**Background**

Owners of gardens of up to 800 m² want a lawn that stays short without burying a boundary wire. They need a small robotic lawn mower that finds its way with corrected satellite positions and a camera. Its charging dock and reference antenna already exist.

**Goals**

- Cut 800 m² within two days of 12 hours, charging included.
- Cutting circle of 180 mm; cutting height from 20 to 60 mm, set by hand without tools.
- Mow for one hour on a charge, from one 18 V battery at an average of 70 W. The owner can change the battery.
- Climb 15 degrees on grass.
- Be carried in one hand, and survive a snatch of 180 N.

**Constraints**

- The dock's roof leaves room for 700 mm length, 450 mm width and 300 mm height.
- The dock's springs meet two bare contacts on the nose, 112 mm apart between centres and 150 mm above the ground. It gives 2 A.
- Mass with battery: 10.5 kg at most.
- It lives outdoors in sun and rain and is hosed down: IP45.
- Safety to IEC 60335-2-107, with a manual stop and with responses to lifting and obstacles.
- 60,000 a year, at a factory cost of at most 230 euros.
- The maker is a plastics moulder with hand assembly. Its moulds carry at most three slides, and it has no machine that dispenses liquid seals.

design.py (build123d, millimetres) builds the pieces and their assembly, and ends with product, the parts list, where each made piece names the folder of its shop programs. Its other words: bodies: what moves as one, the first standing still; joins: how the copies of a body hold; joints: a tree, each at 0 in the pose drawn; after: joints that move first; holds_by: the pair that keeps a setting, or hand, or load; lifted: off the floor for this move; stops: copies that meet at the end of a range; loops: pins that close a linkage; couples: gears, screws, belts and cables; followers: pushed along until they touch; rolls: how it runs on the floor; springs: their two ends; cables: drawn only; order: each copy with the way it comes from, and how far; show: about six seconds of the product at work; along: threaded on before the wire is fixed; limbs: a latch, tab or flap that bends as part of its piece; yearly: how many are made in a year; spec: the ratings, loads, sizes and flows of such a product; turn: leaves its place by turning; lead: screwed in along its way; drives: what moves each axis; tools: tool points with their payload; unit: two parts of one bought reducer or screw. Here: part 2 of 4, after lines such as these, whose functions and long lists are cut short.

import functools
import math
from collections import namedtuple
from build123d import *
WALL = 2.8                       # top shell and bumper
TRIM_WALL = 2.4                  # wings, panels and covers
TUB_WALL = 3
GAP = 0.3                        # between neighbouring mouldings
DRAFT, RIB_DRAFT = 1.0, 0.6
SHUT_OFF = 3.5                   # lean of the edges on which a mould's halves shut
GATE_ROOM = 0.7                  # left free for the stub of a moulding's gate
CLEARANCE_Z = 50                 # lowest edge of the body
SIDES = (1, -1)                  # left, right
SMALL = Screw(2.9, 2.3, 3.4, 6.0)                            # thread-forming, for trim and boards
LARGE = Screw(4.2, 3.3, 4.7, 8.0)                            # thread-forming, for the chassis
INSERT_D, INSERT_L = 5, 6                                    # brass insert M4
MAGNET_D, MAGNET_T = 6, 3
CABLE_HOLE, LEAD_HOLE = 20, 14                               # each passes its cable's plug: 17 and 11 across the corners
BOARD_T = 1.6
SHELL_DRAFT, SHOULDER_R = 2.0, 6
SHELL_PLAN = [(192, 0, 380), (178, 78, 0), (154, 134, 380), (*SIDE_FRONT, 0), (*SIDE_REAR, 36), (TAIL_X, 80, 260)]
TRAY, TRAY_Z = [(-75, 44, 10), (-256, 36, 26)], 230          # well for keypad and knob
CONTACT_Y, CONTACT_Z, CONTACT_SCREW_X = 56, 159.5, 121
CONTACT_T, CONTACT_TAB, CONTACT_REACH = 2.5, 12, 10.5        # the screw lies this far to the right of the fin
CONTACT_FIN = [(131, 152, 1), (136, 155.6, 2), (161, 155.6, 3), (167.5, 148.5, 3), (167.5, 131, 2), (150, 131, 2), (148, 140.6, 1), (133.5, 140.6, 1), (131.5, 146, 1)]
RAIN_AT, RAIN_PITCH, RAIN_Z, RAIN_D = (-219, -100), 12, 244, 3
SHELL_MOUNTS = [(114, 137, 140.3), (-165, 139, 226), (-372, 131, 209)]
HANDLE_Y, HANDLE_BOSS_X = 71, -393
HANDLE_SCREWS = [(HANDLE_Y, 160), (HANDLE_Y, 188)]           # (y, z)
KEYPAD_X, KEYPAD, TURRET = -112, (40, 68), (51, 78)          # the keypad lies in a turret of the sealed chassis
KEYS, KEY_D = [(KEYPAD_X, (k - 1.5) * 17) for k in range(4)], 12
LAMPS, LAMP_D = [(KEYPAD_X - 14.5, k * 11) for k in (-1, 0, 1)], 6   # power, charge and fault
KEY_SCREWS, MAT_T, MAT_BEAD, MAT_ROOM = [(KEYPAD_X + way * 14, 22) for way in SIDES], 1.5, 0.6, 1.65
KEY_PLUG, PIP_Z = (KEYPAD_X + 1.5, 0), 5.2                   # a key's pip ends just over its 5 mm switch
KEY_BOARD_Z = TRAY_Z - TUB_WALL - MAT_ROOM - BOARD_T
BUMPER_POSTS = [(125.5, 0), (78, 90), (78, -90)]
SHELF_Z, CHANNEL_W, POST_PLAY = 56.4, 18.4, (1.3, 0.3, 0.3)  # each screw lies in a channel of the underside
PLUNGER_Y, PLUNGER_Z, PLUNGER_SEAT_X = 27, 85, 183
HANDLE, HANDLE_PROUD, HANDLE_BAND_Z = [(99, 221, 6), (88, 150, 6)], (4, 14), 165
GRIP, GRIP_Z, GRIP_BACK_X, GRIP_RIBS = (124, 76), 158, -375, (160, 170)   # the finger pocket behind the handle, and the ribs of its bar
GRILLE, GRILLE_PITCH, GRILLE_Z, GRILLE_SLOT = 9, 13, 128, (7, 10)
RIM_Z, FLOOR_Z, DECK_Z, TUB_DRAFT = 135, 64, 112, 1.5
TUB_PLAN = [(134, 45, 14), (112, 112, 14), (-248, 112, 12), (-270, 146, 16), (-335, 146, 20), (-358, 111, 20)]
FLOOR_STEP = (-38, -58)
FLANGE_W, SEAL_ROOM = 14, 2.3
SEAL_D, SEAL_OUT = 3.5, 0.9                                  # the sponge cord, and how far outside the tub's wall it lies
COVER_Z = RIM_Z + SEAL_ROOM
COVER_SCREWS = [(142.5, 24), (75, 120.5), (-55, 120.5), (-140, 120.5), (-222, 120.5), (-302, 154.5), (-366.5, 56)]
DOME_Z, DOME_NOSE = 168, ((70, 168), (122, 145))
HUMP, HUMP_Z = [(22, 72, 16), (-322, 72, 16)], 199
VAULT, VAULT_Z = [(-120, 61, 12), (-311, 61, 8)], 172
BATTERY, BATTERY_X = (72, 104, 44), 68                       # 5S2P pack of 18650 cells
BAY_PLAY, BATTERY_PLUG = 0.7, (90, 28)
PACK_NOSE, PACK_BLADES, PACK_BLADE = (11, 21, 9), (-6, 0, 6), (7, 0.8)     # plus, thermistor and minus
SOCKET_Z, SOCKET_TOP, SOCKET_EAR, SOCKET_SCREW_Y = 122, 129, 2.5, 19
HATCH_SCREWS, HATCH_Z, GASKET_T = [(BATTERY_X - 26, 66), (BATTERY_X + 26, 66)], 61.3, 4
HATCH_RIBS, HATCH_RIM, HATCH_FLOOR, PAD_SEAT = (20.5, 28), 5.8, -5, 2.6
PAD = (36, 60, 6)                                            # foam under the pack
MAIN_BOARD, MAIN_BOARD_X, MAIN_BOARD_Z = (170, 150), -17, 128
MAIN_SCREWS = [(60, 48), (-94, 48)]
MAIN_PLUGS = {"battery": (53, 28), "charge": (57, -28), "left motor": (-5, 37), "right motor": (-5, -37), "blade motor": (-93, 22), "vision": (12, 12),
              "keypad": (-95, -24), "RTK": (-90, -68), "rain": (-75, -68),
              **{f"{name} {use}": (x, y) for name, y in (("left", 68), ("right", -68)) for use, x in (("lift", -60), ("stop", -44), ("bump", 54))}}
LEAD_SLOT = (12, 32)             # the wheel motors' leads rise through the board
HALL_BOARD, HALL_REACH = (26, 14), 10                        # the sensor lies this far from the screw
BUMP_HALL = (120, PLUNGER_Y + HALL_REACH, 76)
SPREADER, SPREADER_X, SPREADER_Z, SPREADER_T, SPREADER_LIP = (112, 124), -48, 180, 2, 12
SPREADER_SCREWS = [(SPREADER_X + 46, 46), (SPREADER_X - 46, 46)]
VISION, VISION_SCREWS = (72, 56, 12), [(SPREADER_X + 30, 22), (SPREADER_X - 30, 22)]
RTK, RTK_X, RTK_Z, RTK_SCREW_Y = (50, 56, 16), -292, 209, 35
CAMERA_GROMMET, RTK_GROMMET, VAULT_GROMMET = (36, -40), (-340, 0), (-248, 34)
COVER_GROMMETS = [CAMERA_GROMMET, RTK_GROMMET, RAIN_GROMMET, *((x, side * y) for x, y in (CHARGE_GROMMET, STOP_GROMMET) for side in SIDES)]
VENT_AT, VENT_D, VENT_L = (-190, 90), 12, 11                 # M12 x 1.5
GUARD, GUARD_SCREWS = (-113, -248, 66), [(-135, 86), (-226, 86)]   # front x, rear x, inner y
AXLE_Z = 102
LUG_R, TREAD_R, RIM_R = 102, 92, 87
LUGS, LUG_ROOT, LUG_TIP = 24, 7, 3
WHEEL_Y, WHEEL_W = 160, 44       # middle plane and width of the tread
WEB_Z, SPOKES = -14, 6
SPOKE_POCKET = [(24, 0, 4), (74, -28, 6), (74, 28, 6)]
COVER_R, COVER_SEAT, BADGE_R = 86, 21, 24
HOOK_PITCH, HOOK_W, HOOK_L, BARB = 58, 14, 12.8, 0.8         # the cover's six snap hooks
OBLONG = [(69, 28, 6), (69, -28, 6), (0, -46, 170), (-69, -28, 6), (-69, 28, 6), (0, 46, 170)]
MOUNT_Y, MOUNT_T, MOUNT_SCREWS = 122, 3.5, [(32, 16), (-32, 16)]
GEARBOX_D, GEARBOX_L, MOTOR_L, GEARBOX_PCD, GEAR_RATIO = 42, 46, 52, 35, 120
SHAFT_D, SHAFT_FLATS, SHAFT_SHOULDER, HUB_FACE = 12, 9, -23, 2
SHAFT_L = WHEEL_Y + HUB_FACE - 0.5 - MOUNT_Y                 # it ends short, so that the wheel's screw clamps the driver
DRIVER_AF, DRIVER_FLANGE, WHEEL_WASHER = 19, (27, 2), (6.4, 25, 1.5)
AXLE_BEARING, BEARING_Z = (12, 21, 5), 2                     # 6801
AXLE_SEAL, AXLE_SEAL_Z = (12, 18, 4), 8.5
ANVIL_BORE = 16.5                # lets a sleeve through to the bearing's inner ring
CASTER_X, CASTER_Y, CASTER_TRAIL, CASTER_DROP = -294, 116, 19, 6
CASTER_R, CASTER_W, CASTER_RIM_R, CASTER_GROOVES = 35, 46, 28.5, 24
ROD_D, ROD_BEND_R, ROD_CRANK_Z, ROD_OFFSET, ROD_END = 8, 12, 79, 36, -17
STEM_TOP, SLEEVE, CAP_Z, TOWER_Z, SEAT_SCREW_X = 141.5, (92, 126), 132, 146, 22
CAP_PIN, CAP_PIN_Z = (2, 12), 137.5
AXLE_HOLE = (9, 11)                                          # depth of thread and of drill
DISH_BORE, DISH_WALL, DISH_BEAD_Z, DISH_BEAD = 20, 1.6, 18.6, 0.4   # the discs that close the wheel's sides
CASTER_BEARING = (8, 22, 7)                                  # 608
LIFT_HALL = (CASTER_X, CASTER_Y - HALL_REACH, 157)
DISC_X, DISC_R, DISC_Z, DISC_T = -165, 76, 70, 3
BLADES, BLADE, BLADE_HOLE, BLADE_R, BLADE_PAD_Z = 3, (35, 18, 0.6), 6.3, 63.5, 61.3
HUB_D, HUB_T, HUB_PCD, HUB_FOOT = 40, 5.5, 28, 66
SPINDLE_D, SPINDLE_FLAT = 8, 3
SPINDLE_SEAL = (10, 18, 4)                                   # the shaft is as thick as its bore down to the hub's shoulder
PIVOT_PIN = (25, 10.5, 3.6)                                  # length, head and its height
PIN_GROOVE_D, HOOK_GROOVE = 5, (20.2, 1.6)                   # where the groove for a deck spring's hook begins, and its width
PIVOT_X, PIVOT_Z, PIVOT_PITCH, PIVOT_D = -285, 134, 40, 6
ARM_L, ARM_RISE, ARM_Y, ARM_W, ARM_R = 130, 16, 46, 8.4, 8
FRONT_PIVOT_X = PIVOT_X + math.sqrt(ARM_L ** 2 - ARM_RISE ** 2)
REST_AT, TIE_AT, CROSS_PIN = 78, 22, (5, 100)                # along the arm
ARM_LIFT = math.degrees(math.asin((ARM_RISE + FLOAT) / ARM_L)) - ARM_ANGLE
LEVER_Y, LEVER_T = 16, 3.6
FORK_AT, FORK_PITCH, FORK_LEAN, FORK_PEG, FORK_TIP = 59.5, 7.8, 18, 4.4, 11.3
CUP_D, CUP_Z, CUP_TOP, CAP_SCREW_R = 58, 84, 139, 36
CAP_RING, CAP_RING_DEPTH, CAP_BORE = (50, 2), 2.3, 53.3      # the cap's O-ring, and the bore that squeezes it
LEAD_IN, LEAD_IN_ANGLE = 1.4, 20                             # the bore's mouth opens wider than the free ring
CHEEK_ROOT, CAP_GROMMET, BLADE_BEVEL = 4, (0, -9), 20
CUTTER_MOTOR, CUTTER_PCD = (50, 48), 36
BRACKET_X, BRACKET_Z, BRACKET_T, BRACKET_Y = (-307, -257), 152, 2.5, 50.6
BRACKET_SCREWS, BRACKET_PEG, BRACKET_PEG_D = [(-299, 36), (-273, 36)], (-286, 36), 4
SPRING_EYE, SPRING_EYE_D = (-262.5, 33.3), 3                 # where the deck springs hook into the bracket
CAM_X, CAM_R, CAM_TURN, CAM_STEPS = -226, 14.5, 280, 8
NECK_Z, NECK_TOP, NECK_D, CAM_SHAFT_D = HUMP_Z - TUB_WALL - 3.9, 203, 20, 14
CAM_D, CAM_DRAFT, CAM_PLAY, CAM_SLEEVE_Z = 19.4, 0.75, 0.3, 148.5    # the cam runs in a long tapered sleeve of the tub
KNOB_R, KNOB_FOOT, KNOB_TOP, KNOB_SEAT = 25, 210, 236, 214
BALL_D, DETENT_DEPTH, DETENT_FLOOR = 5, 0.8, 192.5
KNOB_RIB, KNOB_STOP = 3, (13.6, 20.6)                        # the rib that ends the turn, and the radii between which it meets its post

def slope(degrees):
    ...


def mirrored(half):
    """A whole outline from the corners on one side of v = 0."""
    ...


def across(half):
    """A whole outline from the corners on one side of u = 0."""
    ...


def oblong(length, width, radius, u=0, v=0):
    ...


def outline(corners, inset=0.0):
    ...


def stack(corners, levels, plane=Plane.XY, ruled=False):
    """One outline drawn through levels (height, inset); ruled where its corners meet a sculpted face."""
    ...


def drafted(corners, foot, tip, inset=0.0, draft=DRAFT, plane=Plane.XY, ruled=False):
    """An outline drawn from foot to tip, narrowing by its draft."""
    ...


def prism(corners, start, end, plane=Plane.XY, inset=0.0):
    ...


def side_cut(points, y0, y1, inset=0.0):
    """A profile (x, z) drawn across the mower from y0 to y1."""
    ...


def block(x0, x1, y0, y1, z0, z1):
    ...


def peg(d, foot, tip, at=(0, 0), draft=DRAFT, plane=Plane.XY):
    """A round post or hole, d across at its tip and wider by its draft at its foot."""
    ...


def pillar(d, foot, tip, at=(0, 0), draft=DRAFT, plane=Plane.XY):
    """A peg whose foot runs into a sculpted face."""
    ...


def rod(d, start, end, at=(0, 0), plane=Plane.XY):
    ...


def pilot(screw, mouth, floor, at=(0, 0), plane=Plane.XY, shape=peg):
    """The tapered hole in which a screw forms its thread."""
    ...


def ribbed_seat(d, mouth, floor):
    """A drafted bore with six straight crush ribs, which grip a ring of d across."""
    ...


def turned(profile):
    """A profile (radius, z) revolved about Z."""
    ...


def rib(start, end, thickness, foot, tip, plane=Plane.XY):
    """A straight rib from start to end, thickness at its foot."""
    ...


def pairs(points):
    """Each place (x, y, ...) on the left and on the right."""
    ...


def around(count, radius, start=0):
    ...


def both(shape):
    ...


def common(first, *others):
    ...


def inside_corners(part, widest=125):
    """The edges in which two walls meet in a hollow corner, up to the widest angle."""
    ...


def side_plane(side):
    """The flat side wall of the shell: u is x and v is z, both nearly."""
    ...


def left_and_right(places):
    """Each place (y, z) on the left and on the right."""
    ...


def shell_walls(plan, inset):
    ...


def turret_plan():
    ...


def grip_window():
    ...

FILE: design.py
def handle_form(inset=0.0):
    (_, top, _), (_, foot, _) = HANDLE
    lean = (HANDLE_PROUD[1] - HANDLE_PROUD[0]) / (top - foot) + slope(SHELL_DRAFT)
    out = lambda z: inset - HANDLE_PROUD[1] + (z - foot) * lean
    face = stack(mirrored([(-300, 150, 0), (-391, 150, 0), (-411, 0, 900)]), [(140, out(140)), (HANDLE_BAND_Z, out(HANDLE_BAND_Z)), (HANDLE_BAND_Z + 2, out(HANDLE_BAND_Z) + 1.6), (230, out(230))])
    return common(face, drafted(across(HANDLE), -380 + inset, -430, inset, 3, Plane.YZ, ruled=True))


def make_carry_handle():
    """The raised rear panel. Its lower edge is a ribbed bar across the shell's window; the fingers pass under it and curl up behind it."""
    inside, screws = handle_form(1.2), left_and_right(HANDLE_SCREWS)
    ribs = [*(((side * HANDLE_Y, 150), (side * HANDLE_Y, 204)) for side in SIDES), *(((-HANDLE_Y, z), (HANDLE_Y, z)) for z in GRIP_RIBS)]
    with BuildPart() as handle:
        add(handle_form())
        add([handle_form(TRIM_WALL), shell_walls(SHELL_PLAN, -GAP)], mode=Mode.SUBTRACT)
        add([common(rib(*ends, 1.8, -420, -398, Plane.YZ), inside) - shell_walls(SHELL_PLAN, 0) for ends in ribs])
        add([common(pillar(LARGE.boss, -425, HANDLE_BOSS_X, at, RIB_DRAFT, Plane.YZ), inside) for at in screws])
        add([common(pilot(LARGE, HANDLE_BOSS_X + 0.1, -425, at, Plane.YZ, pillar), handle_form(1.8)) for at in screws], mode=Mode.SUBTRACT)
    return handle.part


def grip_form(inset=0.0):
    """The handle cup as a solid: a shallow tray, and in it the finger pocket with its floor at 45 degrees."""
    width, height = GRIP
    tray = drafted(oblong(width + 38, height + 12, 10, 0, GRIP_Z), -410 - inset, HANDLE_BOSS_X + TRIM_WALL - inset, inset, 2, Plane.YZ)
    pocket = drafted(grip_window(), -400, GRIP_BACK_X - inset, inset - TRIM_WALL, 2, Plane.YZ)
    x, z = HANDLE_BOSS_X + TRIM_WALL * math.sqrt(2), GRIP_Z - height / 2
    return tray + (pocket - side_cut([(x - 12, z - 12), (x + 30, z + 30), (x + 30, z - 12)], -width, width, -inset))


def make_handle_cup():
    """Closes the shell's window from inside and spreads the handle's pull round it; the grille drains it."""
    with BuildPart() as cup:
        add(grip_form())
        add(grip_form(TRIM_WALL), mode=Mode.SUBTRACT)
        add(shell_walls(SHELL_PLAN, WALL), mode=Mode.INTERSECT)
        fillet(inside_corners(cup.part), TRIM_WALL / 2)
        add([*(rod(LARGE.clear, HANDLE_BOSS_X - 1, HANDLE_BOSS_X + 4, at, Plane.YZ) for at in left_and_right(HANDLE_SCREWS)),
             *(drafted(oblong(*GRILLE_SLOT, 2, (k - GRILLE // 2) * GRILLE_PITCH, GRILLE_Z), HANDLE_BOSS_X, GRIP_BACK_X + 1, plane=Plane.YZ) for k in range(GRILLE))], mode=Mode.SUBTRACT)
    return cup.part


# ================================================================ the sealed chassis
def tub_front_x(z):
    return TUB_PLAN[0][0] - (RIM_Z - z) * slope(TUB_DRAFT)


def battery_bay(grow=0.0):
    length, width, _ = BATTERY
    return oblong(length + 2 * (BAY_PLAY + grow), width + 2 * (BAY_PLAY + grow), 4 + grow, BATTERY_X)


def socket_screws():
    return [(BATTERY_PLUG[0], BATTERY_PLUG[1] + side * SOCKET_SCREW_Y) for side in SIDES]


def cam_bore(grow=0.0, foot=VAULT_Z):
    return peg(CAM_D + CAM_PLAY + 2 * grow, foot, NECK_Z - TUB_WALL + grow, (CAM_X, 0), CAM_DRAFT)


def caster_places():
    return pairs([(CASTER_X, CASTER_Y)])


@functools.cache
def tub_form(inset=0.0):
    """The tub as a solid: battery bay, deck vault and caster towers rise into it from below."""
    body = drafted(mirrored(TUB_PLAN), RIM_Z + 10 * inset, FLOOR_Z + inset, inset - 10 * inset * slope(TUB_DRAFT), TUB_DRAFT)
    low, high = FLOOR_STEP
    step = side_cut([(low + 10, FLOOR_Z - 24), (high, DECK_Z, 8), (-420, DECK_Z), (-420, FLOOR_Z - 24)], -200, 200, -inset)
    vault = drafted(mirrored(VAULT), DECK_Z - 5, VAULT_Z + inset, -inset, TUB_DRAFT) + cam_bore(inset)
    bay = drafted(battery_bay(inset), FLOOR_Z - 5, DECK_Z + inset, -1, TUB_DRAFT)
    towers = [peg(22 + 2 * inset, DECK_Z - 5, TOWER_Z + inset, at, TUB_DRAFT) for at in caster_places()]
    return body - step, [vault, bay, *towers]


def drive_plane(side):
    """Z points out along the axle from the face that the drive mount bears on."""
    return Plane((0, side * MOUNT_Y, AXLE_Z), (1, 0, 0), (0, side, 0))


def blind_screws():
    """Screws that enter the tub from below, each in a closed boss: (x, y, z of the face)."""
    seats = [(x + way * SEAT_SCREW_X, y) for x, y in caster_places() for way in SIDES]
    return [(x, y, DECK_Z) for x, y in seats + pairs(GUARD_SCREWS)]


def board_bosses():
    """Bosses of the boards and the battery's socket inside the tub: (x, y, foot, top)."""
    return [*((x, y, DECK_Z + TUB_WALL, MAIN_BOARD_Z) for x, y in pairs(MAIN_SCREWS)),
            *((x, y, DECK_Z + TUB_WALL, SOCKET_Z) for x, y in socket_screws()),
            *((x, y, FLOOR_Z + TUB_WALL, z) for x, y, z in pairs([BUMP_HALL])),
            *((x, y, TOWER_Z + TUB_WALL, z) for x, y, z in pairs([LIFT_HALL]))]


def hall_pegs():
    """Two pegs beside each Hall board keep it from turning on its screw: (x, y, foot, top)."""
    aside, (bump_x, bump_y, bump_z), (lift_x, lift_y, lift_z) = HALL_BOARD[1] / 2 + 1.7, BUMP_HALL, LIFT_HALL
    return pairs([*((bump_x - aside, bump_y + way * HALL_REACH, FLOOR_Z + TUB_WALL, bump_z) for way in SIDES),
                  *((lift_x + way * aside, lift_y + HALL_REACH, TOWER_Z + TUB_WALL, lift_z) for way in SIDES)])


def bracket_seat():
    """Four bosses in a grid of ribs under the vault's roof, and two pegs that place the bracket and take a blow on the disc."""
    rear, width = VAULT[1][:2]
    x, y = BRACKET_SCREWS[-1]
    ribs = [*(((rear, side * y), (x, side * y)) for side in SIDES), *(((x, -width), (x, width)) for x, _ in BRACKET_SCREWS)]
    return [*(rib(*ends, 2.6, VAULT_Z + 1, BRACKET_Z) for ends in ribs),
            *(peg(LARGE.boss, VAULT_Z + 1, BRACKET_Z, at) for at in pairs(BRACKET_SCREWS)),
            *(peg(BRACKET_PEG_D - 0.2, VAULT_Z + 1, BRACKET_Z - BRACKET_T, at, RIB_DRAFT) for at in pairs([BRACKET_PEG]))]


def make_chassis_tub():
    plan = mirrored(TUB_PLAN)
    (outside, hollows), (room, humps) = tub_form(), tub_form(TUB_WALL)
    wall_z = TUB_PLAN[1][1] - 2.5 - MOUNT_Y
    with BuildPart() as tub:
        add(outside)
        add(stack(plan, [(RIM_Z - 3.4, 1), (RIM_Z - 3, -FLANGE_W), (RIM_Z, 0.1 - FLANGE_W)]))
        add(drafted(plan, RIM_Z, COVER_Z, -4.6))
        add(room, mode=Mode.SUBTRACT)
        add(stack(plan, [(RIM_Z, -2.9), (COVER_Z + 1, -3)]) - stack(plan, [(RIM_Z, 1.1), (COVER_Z + 1, 1.2)]), mode=Mode.SUBTRACT)     # seal groove
        add([hump - block(-450, 200, -200, 200, 0, (DECK_Z if hump.center().X < 0 else FLOOR_Z) + 1) for hump in humps])
        add(hollows, mode=Mode.SUBTRACT)
        # Drive collars, each with four screw bosses.
        for plane in map(drive_plane, SIDES):
            add([peg(GEARBOX_D + 9, wall_z, 0, plane=plane), *(peg(LARGE.boss, wall_z, 0, at, plane=plane) for at in pairs(MOUNT_SCREWS))])
            add([peg(GEARBOX_D + 0.4, 0, -18, draft=RIB_DRAFT, plane=plane), rod(GEARBOX_D + 6, 1, -1.9, plane=plane), *(pilot(LARGE, 1, -11.5, at, plane) for at in pairs(MOUNT_SCREWS))], mode=Mode.SUBTRACT)
        add([*(peg(LARGE.boss, RIM_Z - 2, RIM_Z - 14, at) for at in pairs(COVER_SCREWS)),
             *(peg(LARGE.boss, RIM_Z - 1, COVER_Z, at) for at in pairs(COVER_SCREWS)),
             *(peg(LARGE.boss, z + 2, z + 14, (x, y)) for x, y, z in blind_screws()),
             *(peg(9, FLOOR_Z + 2, FLOOR_Z + 11, at) for at in pairs(HATCH_SCREWS)),
             *(peg(SMALL.boss, foot - 1, top, (x, y)) for x, y, foot, top in board_bosses()),
             *(peg(3, foot - 1, top + BOARD_T, (x, y)) for x, y, foot, top in hall_pegs()),
             *bracket_seat(), peg(CAM_D + 6, VAULT_Z + 1, CAM_SLEEVE_Z, (CAM_X, 0), RIB_DRAFT) - cam_bore(0, CAM_SLEEVE_Z - 1),
             *(peg(12.4, FLOOR_Z + 1, SHELF_Z + WALL + 0.6, at) + peg(LARGE.boss, SHELF_Z + 4, SHELF_Z - 0.3, at) + peg(LARGE.boss, FLOOR_Z + 1, FLOOR_Z + 6.5, at) for at in BUMPER_POSTS),
             *(rib((tub_front_x(RIM_Z) - 3, side * (PLUNGER_Y + way * 9)), (tub_front_x(RIM_Z) + 2.5, side * (PLUNGER_Y + way * 9)), 2.4, RIM_Z - 2, PLUNGER_Z - 7) - room for side in SIDES for way in SIDES),
             peg(NECK_D, NECK_Z - 1, NECK_TOP, (CAM_X, 0))])
        add([*(pilot(LARGE, COVER_Z + 1, RIM_Z - 12, at) for at in pairs(COVER_SCREWS)),
             *(pilot(LARGE, z - 1, z + 12, (x, y)) for x, y, z in blind_screws()),
             *(rod(INSERT_D, FLOOR_Z - 1, FLOOR_Z + 8.5, at) for at in pairs(HATCH_SCREWS)),
             *(pilot(SMALL, top + 1, foot - 0.6, (x, y)) for x, y, foot, top in board_bosses()),
             *(pilot(LARGE, BRACKET_Z - 1, VAULT_Z, at) for at in pairs(BRACKET_SCREWS)),
             *(pilot(LARGE, SHELF_Z - 0.3, FLOOR_Z + 4.6, at) for at in BUMPER_POSTS),
             peg(CAM_SHAFT_D + 0.4, NECK_Z - 4, NECK_TOP + 0.1, (CAM_X, 0), RIB_DRAFT),
             rod(CABLE_HOLE, VAULT_Z - 1, VAULT_Z + 4, VAULT_GROMMET),
             drafted(oblong(*PACK_NOSE[:2], 1, *BATTERY_PLUG), DECK_Z - 1, DECK_Z + 4, -1.5)], mode=Mode.SUBTRACT)
    return tub.part


def make_cover_seal():
    """A sponge cord that lies in the tub's groove, soft enough for the flanges to stay shut between their screws; the cover squeezes it by a third."""
    path = outline(mirrored(TUB_PLAN), -SEAL_OUT)
    with BuildPart() as seal:
        with BuildSketch(Plane(path @ 0, z_dir=path % 0)):
            Circle(SEAL_D / 2)
        sweep(path=path)
    return seal.part


def cover_towers():
    return [(x, y, z) for x, y, z in pairs(SHELL_MOUNTS) if z > DOME_Z]


@functools.cache
def cover_form(inset=0.0):
    """The chassis cover as a solid: a low dome, a hump over vault and computer, the keypad's turret, and four towers for the shell."""
    (x0, z0), (x1, z1) = DOME_NOSE
    foot = COVER_Z - inset
    top = side_cut([(150, 120), (150, z1), (x1, z1), (x0, z0), (-420, DOME_Z), (-420, 120)], -200, 200, inset)
    dome = common(drafted(mirrored(TUB_PLAN), foot, 175, inset, 3), top)
    hump = drafted(mirrored(HUMP), DOME_Z - 10, HUMP_Z - inset, inset, 3)
    turret = drafted(turret_plan(), HUMP_Z - 10, TRAY_Z - inset, inset, 2)
    return dome + [hump, turret, *(peg(16.5 - 1.7 * inset, foot, z - inset, (x, y), 1.2) for x, y, z in cover_towers())]


def detent_place():
    return (CAM_X + KNOB_R - 1.4, 0)


def knob_stop_plan():
    """The post fills what the knob's turn leaves of the circle; its flanks lie flat against the knob's rib."""
    half = KNOB_RIB / 2 - (KNOB_TOP - HUMP_Z) * slope(RIB_DRAFT) + 0.02
    flank = [Vector(r, -half).rotate(Axis.Z, 180 - CAM_TURN / 2) for r in KNOB_STOP]
    return mirrored([*((CAM_X - p.X, p.Y, 0.8) for p in flank), (CAM_X - KNOB_STOP[1], 4, 8)])


def make_chassis_cover():
    ears = [oblong(26, 34, 10, 112, 128), oblong(34, 34, 14, SHELL_MOUNTS[1][0], 135), [(-362, 146, 8), (-385, 142, 11), (-384, 116, 10), (-366, 100, 0), (-345, 110, 0)]]
    rtk_screws = pairs([(RTK_X, RTK_SCREW_Y)])
    with BuildPart() as cover:
        add(cover_form())
        add(drafted(mirrored(TUB_PLAN), COVER_Z, COVER_Z + TUB_WALL, -FLANGE_W))
        add([side for ear in ears for side in both(drafted(ear, COVER_Z, COVER_Z + TUB_WALL))])
        add(cover_form(TUB_WALL), mode=Mode.SUBTRACT)
        add([*(peg(SMALL.boss, HUMP_Z - 2, SPREADER_Z, at) for at in pairs(SPREADER_SCREWS)),
             *(peg(SMALL.boss, HUMP_Z - 1, RTK_Z, at) for at in rtk_screws),
             *(peg(SMALL.boss, TRAY_Z - 1, tip, at) for at in pairs(KEY_SCREWS) for tip in (KEY_BOARD_Z + BOARD_T, TRAY_Z + 6)),
             peg(9, HUMP_Z - 1, KNOB_FOOT - 0.6, detent_place()), peg(9, HUMP_Z - 1, DETENT_FLOOR - 2, detent_place()),
             drafted(knob_stop_plan(), HUMP_Z - 1, KNOB_FOOT + 9, 0, RIB_DRAFT),
             peg(NECK_D + 10, HUMP_Z - 1, NECK_Z + 0.3, (CAM_X, 0))])
        add([*(rod(LARGE.clear, COVER_Z - 1, COVER_Z + 4, at) for at in pairs(COVER_SCREWS)),
             *(rod(LARGE.clear, z + 1, z - 4, (x, y)) for x, y, z in pairs(SHELL_MOUNTS)),
             *(pilot(SMALL, SPREADER_Z - 1, HUMP_Z - 2.4, at) for at in pairs(SPREADER_SCREWS)),
             *(pilot(SMALL, RTK_Z + 1, HUMP_Z - 0.6, at) for at in rtk_screws),
             *(pilot(SMALL, TRAY_Z - 5, TRAY_Z + 4.4, at) for at in pairs(KEY_SCREWS)),
             *(peg(d + 0.8, TRAY_Z - 4, TRAY_Z + 1, at) for at, d, _ in mat_domes()),
             *(rod(LEAD_HOLE, DOME_Z + 1, DOME_Z - 4, at) for at in COVER_GROMMETS),
             rod(VENT_D + 0.3, DOME_Z + 1, DOME_Z - 4, VENT_AT),
             peg(BALL_D + 0.1, KNOB_FOOT, DETENT_FLOOR, detent_place(), RIB_DRAFT),
             drafted(knob_stop_plan(), KNOB_FOOT + 10, HUMP_Z, 2.6, RIB_DRAFT),
             turned([(0, NECK_Z), (NECK_D / 2 + 3.3, NECK_Z), (NECK_D / 2 + 2.53, NECK_Z + 1.2), (NECK_D / 2 + 2.5, HUMP_Z - TUB_WALL), (0, HUMP_Z - TUB_WALL)]).translate((CAM_X, 0, 0)),    # the neck's O-ring seals in this bore
             peg(NECK_D + 1, HUMP_Z - 4, HUMP_Z + 1, (CAM_X, 0))], mode=Mode.SUBTRACT)
    return cover.part


def pad_seat(inset=0.0):
    return drafted(oblong(2 * HATCH_RIBS[0] + 1, PAD[1] + 6, 1), HATCH_FLOOR - 1 - inset, PAD_SEAT - inset, inset, 2)


def make_battery_hatch():
    """A shallow pan, its flange's inner face on z = 0; four pips stop on the tub and ribs keep it flat, so that the gasket keeps its squeeze."""
    length, width, _ = BATTERY
    screws = [(x - BATTERY_X, y) for x, y in pairs(HATCH_SCREWS)]
    with BuildPart() as hatch:
        with BuildSketch():
            RectangleRounded(length + 16, width + 42, 10)
        extrude(amount=-TUB_WALL, taper=DRAFT)
        add([drafted(oblong(length + 2.6, width + 2.6, 5), -1, HATCH_RIM, 0, 2), drafted(oblong(length + 5, width + 5, 6), -1, HATCH_FLOOR - TUB_WALL, 0, 10),
             *(peg(7.6, -1, FLOOR_Z - HATCH_Z, at) for at in screws)])
        add(drafted(oblong(length - 1.6, width - 1.6, 3), HATCH_RIM, HATCH_FLOOR, 0, 2), mode=Mode.SUBTRACT)
        add([rib((way * x, -width / 2), (way * x, width / 2), 2.2, HATCH_FLOOR - 1, HATCH_RIM) for x in HATCH_RIBS for way in SIDES])
        add(pad_seat())
        add(pad_seat(TUB_WALL), mode=Mode.SUBTRACT)
        with Locations(screws):
            Hole(4.5 / 2)
    return hatch.part


def gasket_outlines():
    length, width, _ = BATTERY
    return (length + 15, width + 15, 10), (length + 5, width + 5, 5)


def make_hatch_gasket():
    outer, inner = gasket_outlines()
    with BuildPart() as gasket:
        with BuildSketch():
            RectangleRounded(*outer)
            RectangleRounded(*inner, mode=Mode.SUBTRACT)
        extrude(amount=GASKET_T)
    return gasket.part


def make_battery_pad():
    with BuildPart() as pad:
        with BuildSketch():
            RectangleRounded(*PAD[:2], 5)
        extrude(amount=PAD[2])
    return pad.part


def guard_form(inset=0.0):
    front, rear, inner = GUARD
    y_at = lambda x: side_plane(1).from_local_coords((x, DECK_Z, 0)).Y - 0.8
    plan = [(front, y_at(front), 4), (rear - 10 * inset, y_at(rear - 10 * inset), 0), (rear - 10 * inset, inner - 10 * inset, 0), (front, inner - 10 * inset, 0)]
    return drafted(plan, DECK_Z - inset, CLEARANCE_Z - 1 - inset, inset, -1.2)


def guard_opening(grow=0.0):
    front, _, inner = GUARD
    return prism([(inner - 40, DECK_Z - TUB_WALL, 0), (inner + 30, DECK_Z - TUB_WALL, 0), (inner + 58, 20, 0), (inner - 40, 20, 0)], front - 10, front + 30, Plane.YZ, -grow)


def guard_end(grow=0.0):
    """What lies behind the guard's leaning rear edge."""
    rear = GUARD[1] - 1
    edge = [(rear + (z - CLEARANCE_Z) * slope(SHUT_OFF), z) for z in (20, 130)]
    return side_cut([*edge, (rear - 60, 130), (rear - 60, 20)], 0, 220, -grow)


@functools.cache
def make_left_blade_guard():
    """Closes the side between wheel and skirt against a foot."""
    with BuildPart() as guard:
        add(guard_form())
        add(guard_form(TUB_WALL), mode=Mode.SUBTRACT)
        add([guard_opening(), guard_end()], mode=Mode.SUBTRACT)
        add([rod(LARGE.clear, DECK_Z + 1, DECK_Z - 4, at) for at in GUARD_SCREWS], mode=Mode.SUBTRACT)
    return guard.part


def make_right_blade_guard():
    with BuildPart() as guard:
        add(make_left_blade_guard())
        mirror(about=Plane.XZ, mode=Mode.REPLACE)
    return guard.part


def make_heat_spreader():
    """An aluminium tray, its top face on z = 0, with two edges folded down."""
    length, width = SPREADER
    with BuildPart() as spreader:
        with BuildSketch(Plane.YZ):
            with Locations((0, -20)):
                RectangleRounded(width, 40, 2 * SPREADER_T)
                RectangleRounded(width - 2 * SPREADER_T, 40 - 2 * SPREADER_T, SPREADER_T, mode=Mode.SUBTRACT)
            with Locations((0, -SPREADER_LIP - 20)):
                Rectangle(2 * width, 40, mode=Mode.SUBTRACT)
        extrude(amount=length / 2, both=True)
        with Locations([(x - SPREADER_X, y) for x, y in pairs(SPREADER_SCREWS + VISION_SCREWS)]):
            Hole(SMALL.clear / 2)
    return spreader.part


# ================================================================ boards, keys and contacts
def make_main_board():
    with BuildPart() as board:
        with BuildSketch():
            RectangleRounded(*MAIN_BOARD, 4)
            with Locations([(x - MAIN_BOARD_X, y) for x, y in pairs(MAIN_SCREWS)]):
                Circle(3.2 / 2, mode=Mode.SUBTRACT)
            with Locations((MAIN_PLUGS["left motor"][0] - MAIN_BOARD_X, 0)):
                RectangleRounded(*LEAD_SLOT, 3, mode=Mode.SUBTRACT)
        extrude(amount=BOARD_T)
    return board.part


def make_keypad_board():
    with BuildPart() as board:
        with BuildSketch():
            with Locations((KEYPAD_X, 0)):
                RectangleRounded(*KEYPAD, 4)
        extrude(amount=BOARD_T)
        with Locations(pairs(KEY_SCREWS)):
            Hole(3.2 / 2)
    return board.part


def make_hall_board():
    """Its screw is at the origin, and the sensor lies along X."""
    with BuildPart() as board:
        with BuildSketch():
            RectangleRounded(*HALL_BOARD, 2)
            Circle(3.2 / 2, mode=Mode.SUBTRACT)
        extrude(amount=BOARD_T)
    return board.part


def mat_domes():
    """The keys and the lamps' windows: (place, diameter, height over the turret)."""
    return [*((at, KEY_D, 3) for at in KEYS), *((at, LAMP_D, 0.5) for at in LAMPS)]


def dome_forms(inset):
    return [peg(d - 0.4 - 2 * inset, -inset, MAT_T + TUB_WALL + proud - inset, at, 2) for at, d, proud in mat_domes()]


def make_key_mat():
    """Four keys and three lamp windows on a translucent sheet; a bead round each seals against the turret, and a pip in each key presses its switch."""
    with BuildPart() as mat:
        with BuildSketch():
            with Locations((KEYPAD_X, 0)):
                RectangleRounded(KEYPAD[0], KEYPAD[1] + 0.6, 4)
        extrude(amount=MAT_T)
        add(dome_forms(0))
        add(dome_forms(1.2), mode=Mode.SUBTRACT)
        for place, d, _ in mat_domes():
            r = d / 2 + 1.5
            with Locations(place):
                add(turned([(r - 0.6, MAT_T), (r + 0.6, MAT_T), (r + 0.2, MAT_T + MAT_BEAD), (r - 0.2, MAT_T + MAT_BEAD)]))
        add([peg(2.6, MAT_T + TUB_WALL + 2.4, PIP_Z, at, 2) for at in KEYS])
        with Locations(pairs(KEY_SCREWS)):
            Hole(SMALL.boss / 2 + 0.2)
    return mat.part


def contact_outline(top):
    """The fin (x, z), with its tab running up to top."""
    rear, front = CONTACT_SCREW_X - CONTACT_TAB / 2, CONTACT_SCREW_X + CONTACT_TAB / 2
    return [(rear, 149, 1), (rear, top, 0), (front, top, 0), (front, CONTACT_FIN[0][1], 0), *CONTACT_FIN]


def make_charging_contact():
    """A fin that stands up through the nose, with a tab folded square for its screw; a push from above sets its heel on the chassis cover."""
    t, bend = CONTACT_T, CONTACT_Z - 2 * CONTACT_T
    reach = t / 2 + CONTACT_REACH
    with BuildPart() as contact:
        add(prism(contact_outline(bend), 0, t))
        with BuildSketch(Plane.YZ.offset(CONTACT_SCREW_X)):
            with Locations((CONTACT_Z - 20, 20)):
                RectangleRounded(40, 40, 2 * t)
                RectangleRounded(40 - 2 * t, 40 - 2 * t, t, mode=Mode.SUBTRACT)
            with Locations((bend, 0)):
                Rectangle(2 * t, reach + CONTACT_TAB / 2, align=(Align.MIN, Align.MIN), mode=Mode.INTERSECT)
        extrude(amount=CONTACT_TAB / 2, both=True)
        add(rod(SMALL.clear, -CONTACT_Z - 1, t - CONTACT_Z + 1, (CONTACT_SCREW_X, reach), Plane.XZ), mode=Mode.SUBTRACT)
    return contact.part


def make_rain_electrode():
    """A domed pin, knurled into the shell; its head bears on z = 0."""
    with BuildPart() as pin:
        add(turned([(0, -12), (RAIN_D / 2 - 0.3, -12), (RAIN_D / 2 + 0.02, -11.2), (RAIN_D / 2 + 0.02, 0), (2.6, 0), (2.6, 2.6, 1.8), (0, 2.6)]))
    return pin.part


# ================================================================ drive wheels: Z points out along the axle
def rim_outside():
    half = WHEEL_W / 2
    return [(RIM_R - 0.4, -half), (RIM_R, 0), (RIM_R - 0.4, COVER_SEAT)]


def rim_keys():
    """Low ribs round the rim that key the tread to it."""
    key = drafted(oblong(4, 3.4, 0, RIM_R - 0.5), 0, 16) + drafted(oblong(4, 3.4, 0, RIM_R - 0.5), 0, -16)
    return [key.rotate(Axis.Z, k * 360 / 12 + 15) for k in range(12)]


def spoke_pockets(inset):
    pocket = drafted(SPOKE_POCKET, WEB_Z - 1 + inset * 2 / 3, 4 + inset, -inset, 6)
    return [pocket.rotate(Axis.Z, k * 360 / SPOKES + 30) for k in range(SPOKES)]

def shaft_section():
    """The driver's bore."""
    with BuildSketch(mode=Mode.PRIVATE) as section:
        Circle(SHAFT_D / 2 + 0.04)
        Rectangle(SHAFT_FLATS + 0.06, 2 * SHAFT_D, mode=Mode.INTERSECT)
    return section.sketch.face()


def driver_hexagon():
    return [(x, y, 1) for x, y in around(6, DRIVER_AF / math.sqrt(3))]


def make_wheel_driver():
    """A steel hexagon that takes the torque off the shaft's flats; the hub sits on it between its flange and the wheel's washer."""
    flange, thickness = DRIVER_FLANGE
    with BuildPart() as driver:
        with BuildSketch(Plane.XY.offset(SHAFT_SHOULDER)):
            Circle(flange / 2)
        extrude(amount=thickness)
        add(prism(driver_hexagon(), SHAFT_SHOULDER, HUB_FACE))
        extrude(shaft_section().translate((0, 0, HUB_FACE)), SHAFT_SHOULDER - HUB_FACE, dir=(0, 0, 1), mode=Mode.SUBTRACT)
    return driver.part


def driver_seat(mouth):
    """A drafted hexagon with two straight ribs on each flat, which grip the driver without play."""
    r, depth = DRIVER_AF / 2, HUB_FACE - mouth
    land = [(r + 0.5, mouth), (r + 2, mouth), (r + 2, HUB_FACE + 1), (r - 0.045, HUB_FACE + 1), (r - 0.045, mouth + 1.2)]
    ribs = [side_cut(land, side * 3, side * 4.4).rotate(Axis.Z, 30 + k * 60) for k in range(6) for side in SIDES]
    return drafted(driver_hexagon(), mouth, HUB_FACE, -0.05 - depth * slope(RIB_DRAFT), RIB_DRAFT) - ribs


def make_wheel_hub():
    half, inner, foot, boss = WHEEL_W / 2, RIM_R - 3.4, SHAFT_SHOULDER + DRIVER_FLANGE[1], DRIVER_AF / 2 + 3.7
    bead = [(inner + 1, COVER_SEAT), (inner + 0.15, COVER_SEAT - 3), (inner, COVER_SEAT - HOOK_L), (inner + BARB, COVER_SEAT - HOOK_L - BARB), (inner + BARB - 0.1, 2.5)]
    with BuildPart() as hub:
        add(turned([(inner + 0.2, -half), *rim_outside(), *bead, (inner, WEB_Z + TUB_WALL), (boss + 0.3, WEB_Z + TUB_WALL), (boss, HUB_FACE), (0, HUB_FACE), (0, foot), (boss, foot), (boss + 0.2, WEB_Z), (inner, WEB_Z)]))
        add(rim_keys() + spoke_pockets(2.4))
        add(spoke_pockets(0), mode=Mode.SUBTRACT)
        with PolarLocations(0, SPOKES):
            add(rib((boss - 1, 0), (RIM_R - 2, 0), 2, WEB_Z + 1, HUB_FACE - 0.5))
        add(driver_seat(foot), mode=Mode.SUBTRACT)
    return hub.part


def make_tread():
    """Two staggered rows of lugs on a band, moulded over the hub."""
    half = WHEEL_W / 2
    lug = [(TREAD_R - 1.5, -LUG_ROOT / 2, 0), (LUG_R, -LUG_TIP / 2, 0.6), (LUG_R, LUG_TIP / 2, 0.6), (TREAD_R - 1.5, LUG_ROOT / 2, 0)]
    with BuildPart() as tread:
        add(turned([*rim_outside(), (RIM_R - 0.4, half), (TREAD_R - 0.4, half), (TREAD_R, 0), (TREAD_R - 0.4, -half)]))
        with PolarLocations(0, LUGS):
            add(drafted(lug, 0, half, draft=RIB_DRAFT))
        with PolarLocations(0, LUGS, 180 / LUGS):
            add(drafted(lug, 0, -half, draft=RIB_DRAFT))
        add(rim_keys(), mode=Mode.SUBTRACT)
    return tread.part


def make_wheel_cover():
    """A dished cap, its edge on z = 0; six hooks snap behind the hub's bead."""
    r, tip = RIM_R - 3.4, -HOOK_L - 4.7
    hooks = turned([(r - 2, 1), (r - 1.5, tip), (r - 0.3, tip), (r + BARB - 0.1, -HOOK_L - 1.4), (r + BARB - 0.1, -HOOK_L - BARB + 0.05), (r - 0.15, 0.1 - HOOK_L), (r - 0.15, 1)])
    with BuildPart() as cover:
        add(turned([(0, 3.2), (40, 3.2, 500), (r - 2.1, 0.4), (r - 2, 0), (COVER_R, 0), (COVER_R - 0.1, 2.6, 0.6), (COVER_R - 3, 2.7), (COVER_R - 3.6, 2.2), (COVER_R - 5, 2.8), (40, 5.4, 500), (0, 5.4)]))
        add([common(hooks, drafted(oblong(HOOK_W if k == 0 else 0.72 * HOOK_W, 200, 0, k * HOOK_PITCH), 1, tip)) for k in (-1, 0, 1)])
        add(stack(OBLONG, [(-0.6, 14.6), (3.6, -1.4)], ruled=True) & turned([(0, -2), (r, -2), (r, 1.4), (40, 4.3), (0, 4.3)]))
        add(stack(OBLONG, [(1.6, 15), (5.8, -1)], ruled=True), mode=Mode.SUBTRACT)
        add(turned([(0, 1), (BADGE_R, 1), (BADGE_R - 0.1, 2.6, 0.5), (10, 3.3, 100), (0, 3.3)]))
    return cover.part


def make_drive_mount():
    """Carries the gearmotor and a ball bearing on crush ribs; its inner face is on z = 0.

    The shaft is drawn into the bearing by its end thread, against a sleeve on the inner ring; the lip seal follows from outside.
    """
    (_, bore, width), (_, seal, seal_t) = AXLE_BEARING, AXLE_SEAL
    shoulder, mouth, r = BEARING_Z + width, AXLE_SEAL_Z + seal_t + 1, seal / 2 - 0.04
    with BuildPart() as mount:
        with BuildSketch():
            RectangleRounded(76, 44, 6)
            Circle(27)
        extrude(amount=MOUNT_T, taper=DRAFT)
        add([peg(bore + 6, 1, shoulder + 2.5), peg(seal + 5.5, shoulder, mouth)])
        fillet(inside_corners(mount.part), 1.2)
        add([peg(8, MOUNT_T + 3, MOUNT_T, at) for at in around(4, GEARBOX_PCD / 2, 45)], mode=Mode.SUBTRACT)      # flat under the washers
        add([ribbed_seat(bore, 0, shoulder), rod(ANVIL_BORE, shoulder - 1, mouth),
             turned([(0, AXLE_SEAL_Z), (r, AXLE_SEAL_Z), (r, mouth - 1), (r + slope(LEAD_IN_ANGLE), mouth), (0, mouth)])], mode=Mode.SUBTRACT)
        with Locations(pairs(MOUNT_SCREWS)):
            Hole(LARGE.clear / 2)
        with PolarLocations(GEARBOX_PCD / 2, 4, 45):
            Hole(3.4 / 2)
    return mount.part


def make_gearmotor_case():
    """Ring gear and stator in one can, with the pilot on top of its face at z = 0."""
    r, joint, end = GEARBOX_D / 2, -GEARBOX_L, -GEARBOX_L - MOTOR_L
    with BuildPart() as case:
        add(turned([(0, end), (r - 3, end), (r - 1, end + 2), (r - 1, joint), (r - 0.5, joint), (r, joint + 1), (r, 0), (10.45, 0), (10.45, 2), (7.8, 2), (7.8, 1), (SHAFT_D / 2 + 0.03, 1),
                    (SHAFT_D / 2 + 0.03, -14), (15.2, -14), (15.2, -32), (2.53, -32), (2.53, joint - 6), (11, joint - 6), (11, end + 10), (2.53, end + 10), (2.53, end + 3), (0, end + 3)]))
        add([rod(3, 0, -8, at) for at in around(4, GEARBOX_PCD / 2, 45)], mode=Mode.SUBTRACT)
    return case.part


def make_gearmotor_rotor():
    joint, end = -GEARBOX_L, -GEARBOX_L - MOTOR_L
    with BuildPart() as rotor:
        add(turned([(0, end + 3.1), (2.5, end + 3.1), (2.5, end + 10.1), (10.5, end + 10.1), (10.5, joint - 6.1), (2.5, joint - 6.1), (2.5, -31.8), (4, -31.8), (4, -24.5), (0, -24.5)]))
    return rotor.part


def make_gearmotor_output():
    """The last planet carrier with the wheel's shaft: two flats and an M6 thread."""
    end = SHAFT_L
    with BuildPart() as output:
        add(turned([(0, -24), (15, -24), (15, -14.05), (SHAFT_D / 2, -14.05), (SHAFT_D / 2, end - 0.8), (SHAFT_D / 2 - 0.8, end), (0, end)]))
        add([block(side * SHAFT_FLATS / 2, side * 10, -10, 10, WHEEL_Y + SHAFT_SHOULDER - MOUNT_Y, end) for side in SIDES] + [rod(6, end, end - 14)], mode=Mode.SUBTRACT)
    return output.part


# ================================================================ casters
def caster_rod_path():
    """The rod's centre line from the top of its stem; the wheel trails toward -X."""
    return [(0, 0, STEM_TOP), (0, 0, ROD_CRANK_Z), (0, ROD_OFFSET, ROD_CRANK_Z), (-CASTER_TRAIL, ROD_OFFSET, CASTER_R), (-CASTER_TRAIL, ROD_END, CASTER_R)]


def cap_pin_hole():
    return rod(CAP_PIN[0], -10, 10, (0, CAP_PIN_Z), Plane.YZ)


def make_caster_rod():
    with BuildPart() as caster_rod:
        with BuildLine() as path:
            FilletPolyline(*caster_rod_path(), radius=ROD_BEND_R)
        with BuildSketch(Plane.XY.offset(STEM_TOP)):
            Circle(ROD_D / 2)
        sweep(path=path.line)
        chamfer(caster_rod.faces().filter_by(GeomType.PLANE).edges(), 0.5)
        thread, depth = AXLE_HOLE                            # M4
        add(Plane((-CASTER_TRAIL, ROD_END, CASTER_R), z_dir=(0, 1, 0)) * turned([(0, 0), (2, 0), (2, thread), (1.65, thread), (1.65, depth), (0, depth + 1)]), mode=Mode.SUBTRACT)
        add(cap_pin_hole(), mode=Mode.SUBTRACT)
    return caster_rod.part


def caster_rim():
    half = CASTER_W / 2 - 1
    return [(CASTER_RIM_R - 0.6, -half), (CASTER_RIM_R, 0), (CASTER_RIM_R - 0.6, half)]


def make_caster_hub():
    """Rim, web, and at each end a seat for a bearing and a groove for the side's bead."""
    _, bore, width = CASTER_BEARING
    half, end, r = CASTER_W / 2 - 1, -ROD_END, bore / 2
    mouth = CASTER_RIM_R - 3
    groove = [(mouth - 0.04, DISH_BEAD_Z + 0.6), (mouth + DISH_BEAD, DISH_BEAD_Z + 0.15), (mouth + DISH_BEAD, DISH_BEAD_Z - 0.3), (mouth - 0.07, end + 0.2)]
    side = [(mouth, half), *groove, (mouth - 0.3, 1.5), (r + 3.2, 1.5), (r + 2.8, end + 1), (r - 1.2, end + 1)]
    with BuildPart() as hub:
        add(turned([*caster_rim(), *side, (r - 1.5, 0), *((u, -v) for u, v in reversed(side))]))
        with PolarLocations(0, 6):
            add([rib((r + 2, 0), (CASTER_RIM_R - 2, 0), 1.8, 0, way * end) for way in SIDES])
        add([ribbed_seat(bore, way * (end + 1), way * (end - width)) for way in SIDES], mode=Mode.SUBTRACT)
    return hub.part


def make_caster_side():
    """A dished disc that closes the wheel's side; it rests on the hub's ribs, and its bead snaps into the rim."""
    top, foot, r, bore = CASTER_W / 2 - 1, -ROD_END, CASTER_RIM_R - 3.1, DISH_BORE / 2
    bead = [(r - 0.3, foot), (r + DISH_BEAD, DISH_BEAD_Z - 0.1), (r + DISH_BEAD, DISH_BEAD_Z + 0.1), (r, DISH_BEAD_Z + 0.5)]
    with BuildPart() as side:
        add(turned([(bore, top - 1 - DISH_WALL), (r - DISH_WALL - 0.3, top - DISH_WALL), (r - DISH_WALL - 0.2, foot), *bead, (r - 0.05, top, 0.5), (bore, top - 1, 0.5)]))
        flat = r + DISH_BEAD - GATE_ROOM                     # for the gate
        add(side_cut([(flat - 0.05, foot - 1), (flat, DISH_BEAD_Z), (flat - 0.05, top + 1), (r + 5, top + 1), (r + 5, foot - 1)], -r, r), mode=Mode.SUBTRACT)
    return side.part


def make_caster_tyre():
    """A barrel with shallow cross grooves, moulded over the hub."""
    half = CASTER_W / 2 - 1
    with BuildPart() as tyre:
        with BuildSketch(Plane.XZ):
            with BuildLine():
                Polyline((CASTER_RIM_R + 1.5, -half - 1), *caster_rim(), (CASTER_RIM_R + 1.5, half + 1))
                RadiusArc((CASTER_RIM_R + 1.5, half + 1), (CASTER_R - 2.5, half - 5), 9)
                ThreePointArc((CASTER_R - 2.5, half - 5), (CASTER_R, 0), (CASTER_R - 2.5, 5 - half))
                RadiusArc((CASTER_R - 2.5, 5 - half), (CASTER_RIM_R + 1.5, -half - 1), 9)
            make_face()
        revolve(axis=Axis.Z)
        with PolarLocations(0, CASTER_GROOVES, 180 / CASTER_GROOVES):
            add(stack([(CASTER_R - 1.2, -0.6, 0), (CASTER_R + 2, -1.6, 0), (CASTER_R + 2, 1.6, 0), (CASTER_R - 1.2, 0.6, 0)], [(-half, -0.3), (0, 0), (half, -0.3)]), mode=Mode.SUBTRACT)
    return tyre.part


def make_caster_seat():
    """A flanged bush in which the stem turns and slides."""
    low, high = SLEEVE
    with BuildPart() as seat:
        with BuildSketch(Plane.XY.offset(DECK_Z)):
            RectangleRounded(2 * SEAT_SCREW_X + 13, 28, 8)
        extrude(amount=-3, taper=DRAFT)
        add([peg(13.6, DECK_Z - 1, low), peg(13.6, DECK_Z - 1, high), turned([(8.9, DECK_Z - 1), (11.7, DECK_Z - 1), (11.6, DECK_Z + 1.6), (11.1, DECK_Z + 2.2), (9, DECK_Z + 2.2)])])
        add([rod(ROD_D + 0.2, low, high), turned([(0, low), (4.8, low), (4.1, low + 0.7), (0, low + 0.7)])], mode=Mode.SUBTRACT)
        with Locations([(way * SEAT_SCREW_X, 0, DECK_Z) for way in SIDES]):
            Hole(LARGE.clear / 2)
    return seat.part


def stem_cap_form():
    bore, pocket = ROD_D / 2 + 0.05, MAGNET_D / 2 + 0.08
    return turned([(bore + 0.5, CAP_Z), (9.5, CAP_Z), (9.4, CAP_Z + 2.5), (6.3, CAP_Z + 2.5), (6, TOWER_Z), (0, TOWER_Z), (0, STEM_TOP + MAGNET_T + 0.1),
                   (pocket, STEM_TOP + MAGNET_T + 0.1), (pocket, STEM_TOP), (bore, STEM_TOP), (bore + 0.08, CAP_Z + 1)])


def make_stem_cap():
    """Pinned on the stem: it carries the mower, shuts in the magnet and ends the drop."""
    with BuildPart() as cap:
        add(stem_cap_form())
        add(cap_pin_hole(), mode=Mode.SUBTRACT)
    return cap.part


# ================================================================ floating deck and cutter
def make_deck_arm():
    """One of four: an I-section between two eyes, with two holes for a cross pin."""
    half = ARM_W / 2
    bar = [(-ARM_R, -ARM_R, ARM_R - 0.1), (ARM_L + ARM_R, -ARM_R + 1, ARM_R - 1.2), (ARM_L + ARM_R, ARM_R - 1, ARM_R - 1.2), (-ARM_R, ARM_R, ARM_R - 0.1)]
    eyes = [0, TIE_AT, REST_AT, ARM_L]
    with BuildPart() as arm:
        add(stack(bar, [(-half, 0.1), (0, 0), (half, 0.1)]))
        add([drafted(oblong(ARM_L - 6, 10.4, 2, ARM_L / 2), way * (half + 0.1), way * 1.4, 0, 3) - [peg(10.4, way, way * (half + 1), (x, 0), 2) for x in eyes] for way in SIDES], mode=Mode.SUBTRACT)
        with Locations((0, 0), (ARM_L, 0)):
            Hole(PIVOT_D / 2 + 0.1)
        with Locations((TIE_AT, 0), (REST_AT, 0)):
            Hole(CROSS_PIN[0] / 2 - 0.025)
    return arm.part


def make_cross_pin():
    """Knurled at both ends, where it is pressed into a pair of arms."""
    return make_pin(*CROSS_PIN)


def make_pivot_pin():
    """Knurled just under its head, where it grips the carrier's outer cheek; the arm turns on the plain shank, and a deck spring hooks into the groove."""
    return make_headed_pin(*PIVOT_PIN, *HOOK_GROOVE)


def make_lift_lever():
    """Its fork runs on the cam's helix; the upper arms' cross pin rests in its slot, and rises there over a bump."""
    half, back = ARM_Y - ARM_W / 2 - 0.2, LEVER_Y + LEVER_T
    lift, r = REST_AT * math.radians(ARM_LIFT), CROSS_PIN[0] / 2 + 0.3
    with BuildPart() as lever:
        add(drafted([(-7, -7, 6.5), (FORK_AT + 2, -8, 20), (REST_AT + 6, -6.5, 5), (REST_AT + 6, lift + 6.5, 6), (FORK_AT - 6, lift + 6, 40), (-7, 7, 6.5)], back, LEVER_Y))
        add([peg(PIVOT_D + 5.2, back - 1, way * half, draft=RIB_DRAFT) for way in SIDES])
        add(rib((3, 0), (40, 0), 3.2, LEVER_Y + 1, -half + 8) & prism([(0, LEVER_Y + 2, 0), (41, LEVER_Y + 2, 0), (4, -half + 10, 0), (0, -half + 10, 0)], -5, 5, Plane.XZ))
        add([rod(FORK_PEG, LEVER_Y + 1, FORK_TIP, (FORK_AT + u, v)) for u, v in around(2, FORK_PITCH / 2, 90 + FORK_LEAN)])
        add([rod(PIVOT_D + 0.2, -half, half), *(peg(PIVOT_D + 0.21, way * half, LEVER_Y + way * 4, draft=RIB_DRAFT) for way in SIDES)], mode=Mode.SUBTRACT)
        with BuildSketch(Plane.XY.offset(half)):
            with Locations((REST_AT, lift / 2 + 0.04)):
                SlotOverall(CROSS_PIN[0] + lift + 0.1, 2 * r, rotation=90)
        extrude(amount=-2 * half, mode=Mode.SUBTRACT)
    return lever.part


def bracket_leg():
    """The outline (x, z) of the bracket's legs."""
    rear, front = BRACKET_X
    foot = PIVOT_Z - PIVOT_PITCH - 9
    return [(rear, BRACKET_Z + 1, 0), (rear, PIVOT_Z, 3), (PIVOT_X - 9, foot, 6), (PIVOT_X + 9, foot, 6), (front, PIVOT_Z, 3), (front, BRACKET_Z + 1, 0)]


def bracket_holes():
    """The holes in its web: (x, y, diameter)."""
    return pairs([*((*at, LARGE.clear) for at in BRACKET_SCREWS), (*BRACKET_PEG, BRACKET_PEG_D), (*SPRING_EYE, SPRING_EYE_D)])


def make_pivot_bracket():
    """A steel U that hangs in the vault and carries the arms' rear pivots."""
    width = 2 * (BRACKET_Y + BRACKET_T)
    with BuildPart() as bracket:
        with BuildSketch(Plane.YZ.offset(BRACKET_X[0])):
            with Locations((0, BRACKET_Z - 50)):
                RectangleRounded(width, 100, 2 * BRACKET_T)
                RectangleRounded(width - 2 * BRACKET_T, 100 - 2 * BRACKET_T, BRACKET_T, mode=Mode.SUBTRACT)
        extrude(amount=BRACKET_X[1] - BRACKET_X[0])
        add(side_cut(bracket_leg(), -width, width), mode=Mode.INTERSECT)
        add([*(rod(PIVOT_D + 0.15, -width, width, (PIVOT_X, PIVOT_Z - k * PIVOT_PITCH), Plane.XZ) for k in (0, 1)),
             *(rod(d, BRACKET_Z - 3, BRACKET_Z + 1, (x, y)) for x, y, d in bracket_holes())], mode=Mode.SUBTRACT)
    return bracket.part


def front_pivots():
    """(x from the motor's axis, z) of the carrier's two pivots."""
    return [(FRONT_PIVOT_X - DISC_X, PIVOT_Z + ARM_RISE - k * PIVOT_PITCH) for k in (0, 1)]


def cap_screws():
    return [(way * CAP_SCREW_R * math.cos(math.radians(30)), way * -CAP_SCREW_R * math.sin(math.radians(30))) for way in SIDES]


def carrier_cheek(y, rear, front):
    """A tapered upright on the left of the carrier; y is its middle."""
    (x, top), _ = front_pivots()
    upright = drafted(oblong(120, CHEEK_ROOT, 0, 0, y), CUP_Z + 1, top + 12, 0, 0.55)
    return common(upright, side_cut([(rear, CUP_Z), (front, CUP_Z), (x + 9.5, top + 10, 7), (x - 9.5, top + 10, 7)], 0, 100))


def cap_ring_seat():
    """The bore in which the cap's O-ring seals, with a rounded lead-in."""
    r, floor = CAP_BORE / 2, CUP_TOP - CAP_RING_DEPTH - 0.7 * CAP_RING[1]
    mouth = r + (LEAD_IN + 1) * slope(LEAD_IN_ANGLE)
    return turned([(0, floor), (r, floor), (r, CUP_TOP - LEAD_IN, 1), (mouth, CUP_TOP + 1), (0, CUP_TOP + 1)])


def make_motor_carrier():
    """A cup for the motor on a flange, with a forked cheek each side for the arms."""
    r, floor, fork = CUP_D / 2, CUP_Z + TUB_WALL, ARM_W / 2 + 0.3 + CHEEK_ROOT / 2
    x = front_pivots()[0][0]
    with BuildPart() as carrier:
        add(drafted(mirrored([(36, 0, 30), (30, ARM_Y + fork + 2.6, 3), (-27, ARM_Y + fork + 2.6, 3), (-33, 0, 60)]), floor, CUP_Z))
        add([peg(CUP_D - 1, CUP_Z + 1, CUP_TOP, draft=RIB_DRAFT), turned([(25, CUP_Z + 1), (25.2, CUP_Z - 8), (27, CUP_Z - 8), (27.2, CUP_Z + 1)]), peg(SPINDLE_SEAL[1] + 5, CUP_Z + 1, CUP_Z - 4)])
        fillet(inside_corners(carrier.part).sort_by(Axis.Z)[-1], TUB_WALL / 2)
        add([*both(carrier_cheek(ARM_Y + fork, -24, 27)), *both(carrier_cheek(ARM_Y - fork, -8, 26))])
        fillet(inside_corners(carrier.part).filter_by(Axis.X).filter_by_position(Axis.Y, -ARM_Y - fork, ARM_Y + fork), TUB_WALL / 2)
        add(both(rib((x, r - 3), (x, ARM_Y - fork), 2.2, CUP_Z + 1, CUP_Z + 18)))
        add([peg(LARGE.boss, CUP_Z + 1, CUP_TOP, at, RIB_DRAFT) for at in cap_screws()])
        add([peg(CUTTER_MOTOR[0] + 0.8, CUP_TOP + 1, floor, draft=RIB_DRAFT), cap_ring_seat(),
             rod(SPINDLE_SEAL[1], floor + 1, CUP_Z - 2), rod(SPINDLE_SEAL[0] + 1, floor, CUP_Z - 5),
             *(rod(4.5, floor, CUP_Z - 1, at) for at in around(4, CUTTER_PCD / 2, 45)),
             *(pilot(LARGE, CUP_TOP, CUP_TOP - 14, at) + peg(4.2, CUP_Z - 1, CUP_TOP - 16, at, RIB_DRAFT) for at in cap_screws())], mode=Mode.SUBTRACT)
        add([rod(PIVOT_D - 0.04, -70, 70, at, Plane.XZ) - block(-50, 50, -r - 2, r + 2, 0, 200) for at in front_pivots()], mode=Mode.SUBTRACT)
    return carrier.part


def make_motor_cap():
    """Closes the cup on an O-ring; its underside is on z = 0."""
    r = CUTTER_MOTOR[0] / 2
    with BuildPart() as cap:
        with BuildSketch():
            Circle(CUP_D / 2 + 0.5)
            SlotCenterToCenter(2 * CAP_SCREW_R, 11, rotation=-30)
        extrude(amount=TUB_WALL, taper=DRAFT)
        add(turned([(r - 2.4, 1), (r - 2.3, -3.8), (r - 0.5, -3.8), (r, -3.3), (r + 0.1, 1)]))
        with Locations(cap_screws()):
            Hole(LARGE.clear / 2)
        with Locations(CAP_GROMMET):
            Hole(CABLE_HOLE / 2)
    return cap.part


def make_cutter_motor():
    """The stator can, its face on z = 0."""
    d, length = CUTTER_MOTOR
    bore, spigot = SPINDLE_SEAL[0] / 2 + 0.03, SPINDLE_SEAL[1] / 2 - 0.05
    with BuildPart() as motor:
        add(turned([(bore, -1), (spigot, -1), (spigot, 0), (d / 2, 0), (d / 2, length - 2), (d / 2 - 2, length), (0, length), (0, length - 2), (bore, length - 2), (bore, length - 9), (13.5, length - 9), (13.5, 9), (bore, 9)]))
        add([rod(4, 0, 8, at) for at in around(4, CUTTER_PCD / 2, 45)], mode=Mode.SUBTRACT)
    return motor.part


def make_cutter_rotor():
    """Magnets and the shaft, which steps down to a journal with a flat and an M4 thread; the hub is clamped on the step. z = 0 is the motor's face."""
    length, r, tip = CUTTER_MOTOR[1], SPINDLE_SEAL[0] / 2, SPINDLE_D / 2
    end, shoulder = HUB_FOOT + 0.5 - CUP_Z - TUB_WALL, DISC_Z + DISC_T + HUB_T - CUP_Z - TUB_WALL
    with BuildPart() as rotor:
        add(turned([(0, end), (tip - 0.4, end), (tip, end + 0.4), (tip, shoulder), (r, shoulder), (r, 9.05), (13, 9.05), (13, length - 9.05), (r, length - 9.05), (r, length - 2.1), (0, length - 2.1)]))
        add([block(SPINDLE_FLAT, 10, -10, 10, end, shoulder), rod(4, end, end + 9)], mode=Mode.SUBTRACT)
    return rotor.part


def disc_hub_form():
    foot, top = DISC_Z + DISC_T, DISC_Z + DISC_T + HUB_T
    return turned([(0, HUB_FOOT), (7, HUB_FOOT, 0.5), (7.4, foot, 0.8), (HUB_D / 2, foot), (HUB_D / 2 - 0.3, top, 0.8), (0, top)])


def make_disc_hub():
    top = DISC_Z + DISC_T + HUB_T
    with BuildPart() as hub:
        add(disc_hub_form())
        add(rod(SPINDLE_D + 0.05, HUB_FOOT, top) - block(SPINDLE_FLAT + 0.03, 10, -10, 10, 0, 100), mode=Mode.SUBTRACT)
        with Locations((0, 0, top)), PolarLocations(HUB_PCD / 2, BLADES, 60):
            Hole(4 / 2)                                      # M4
    return hub.part
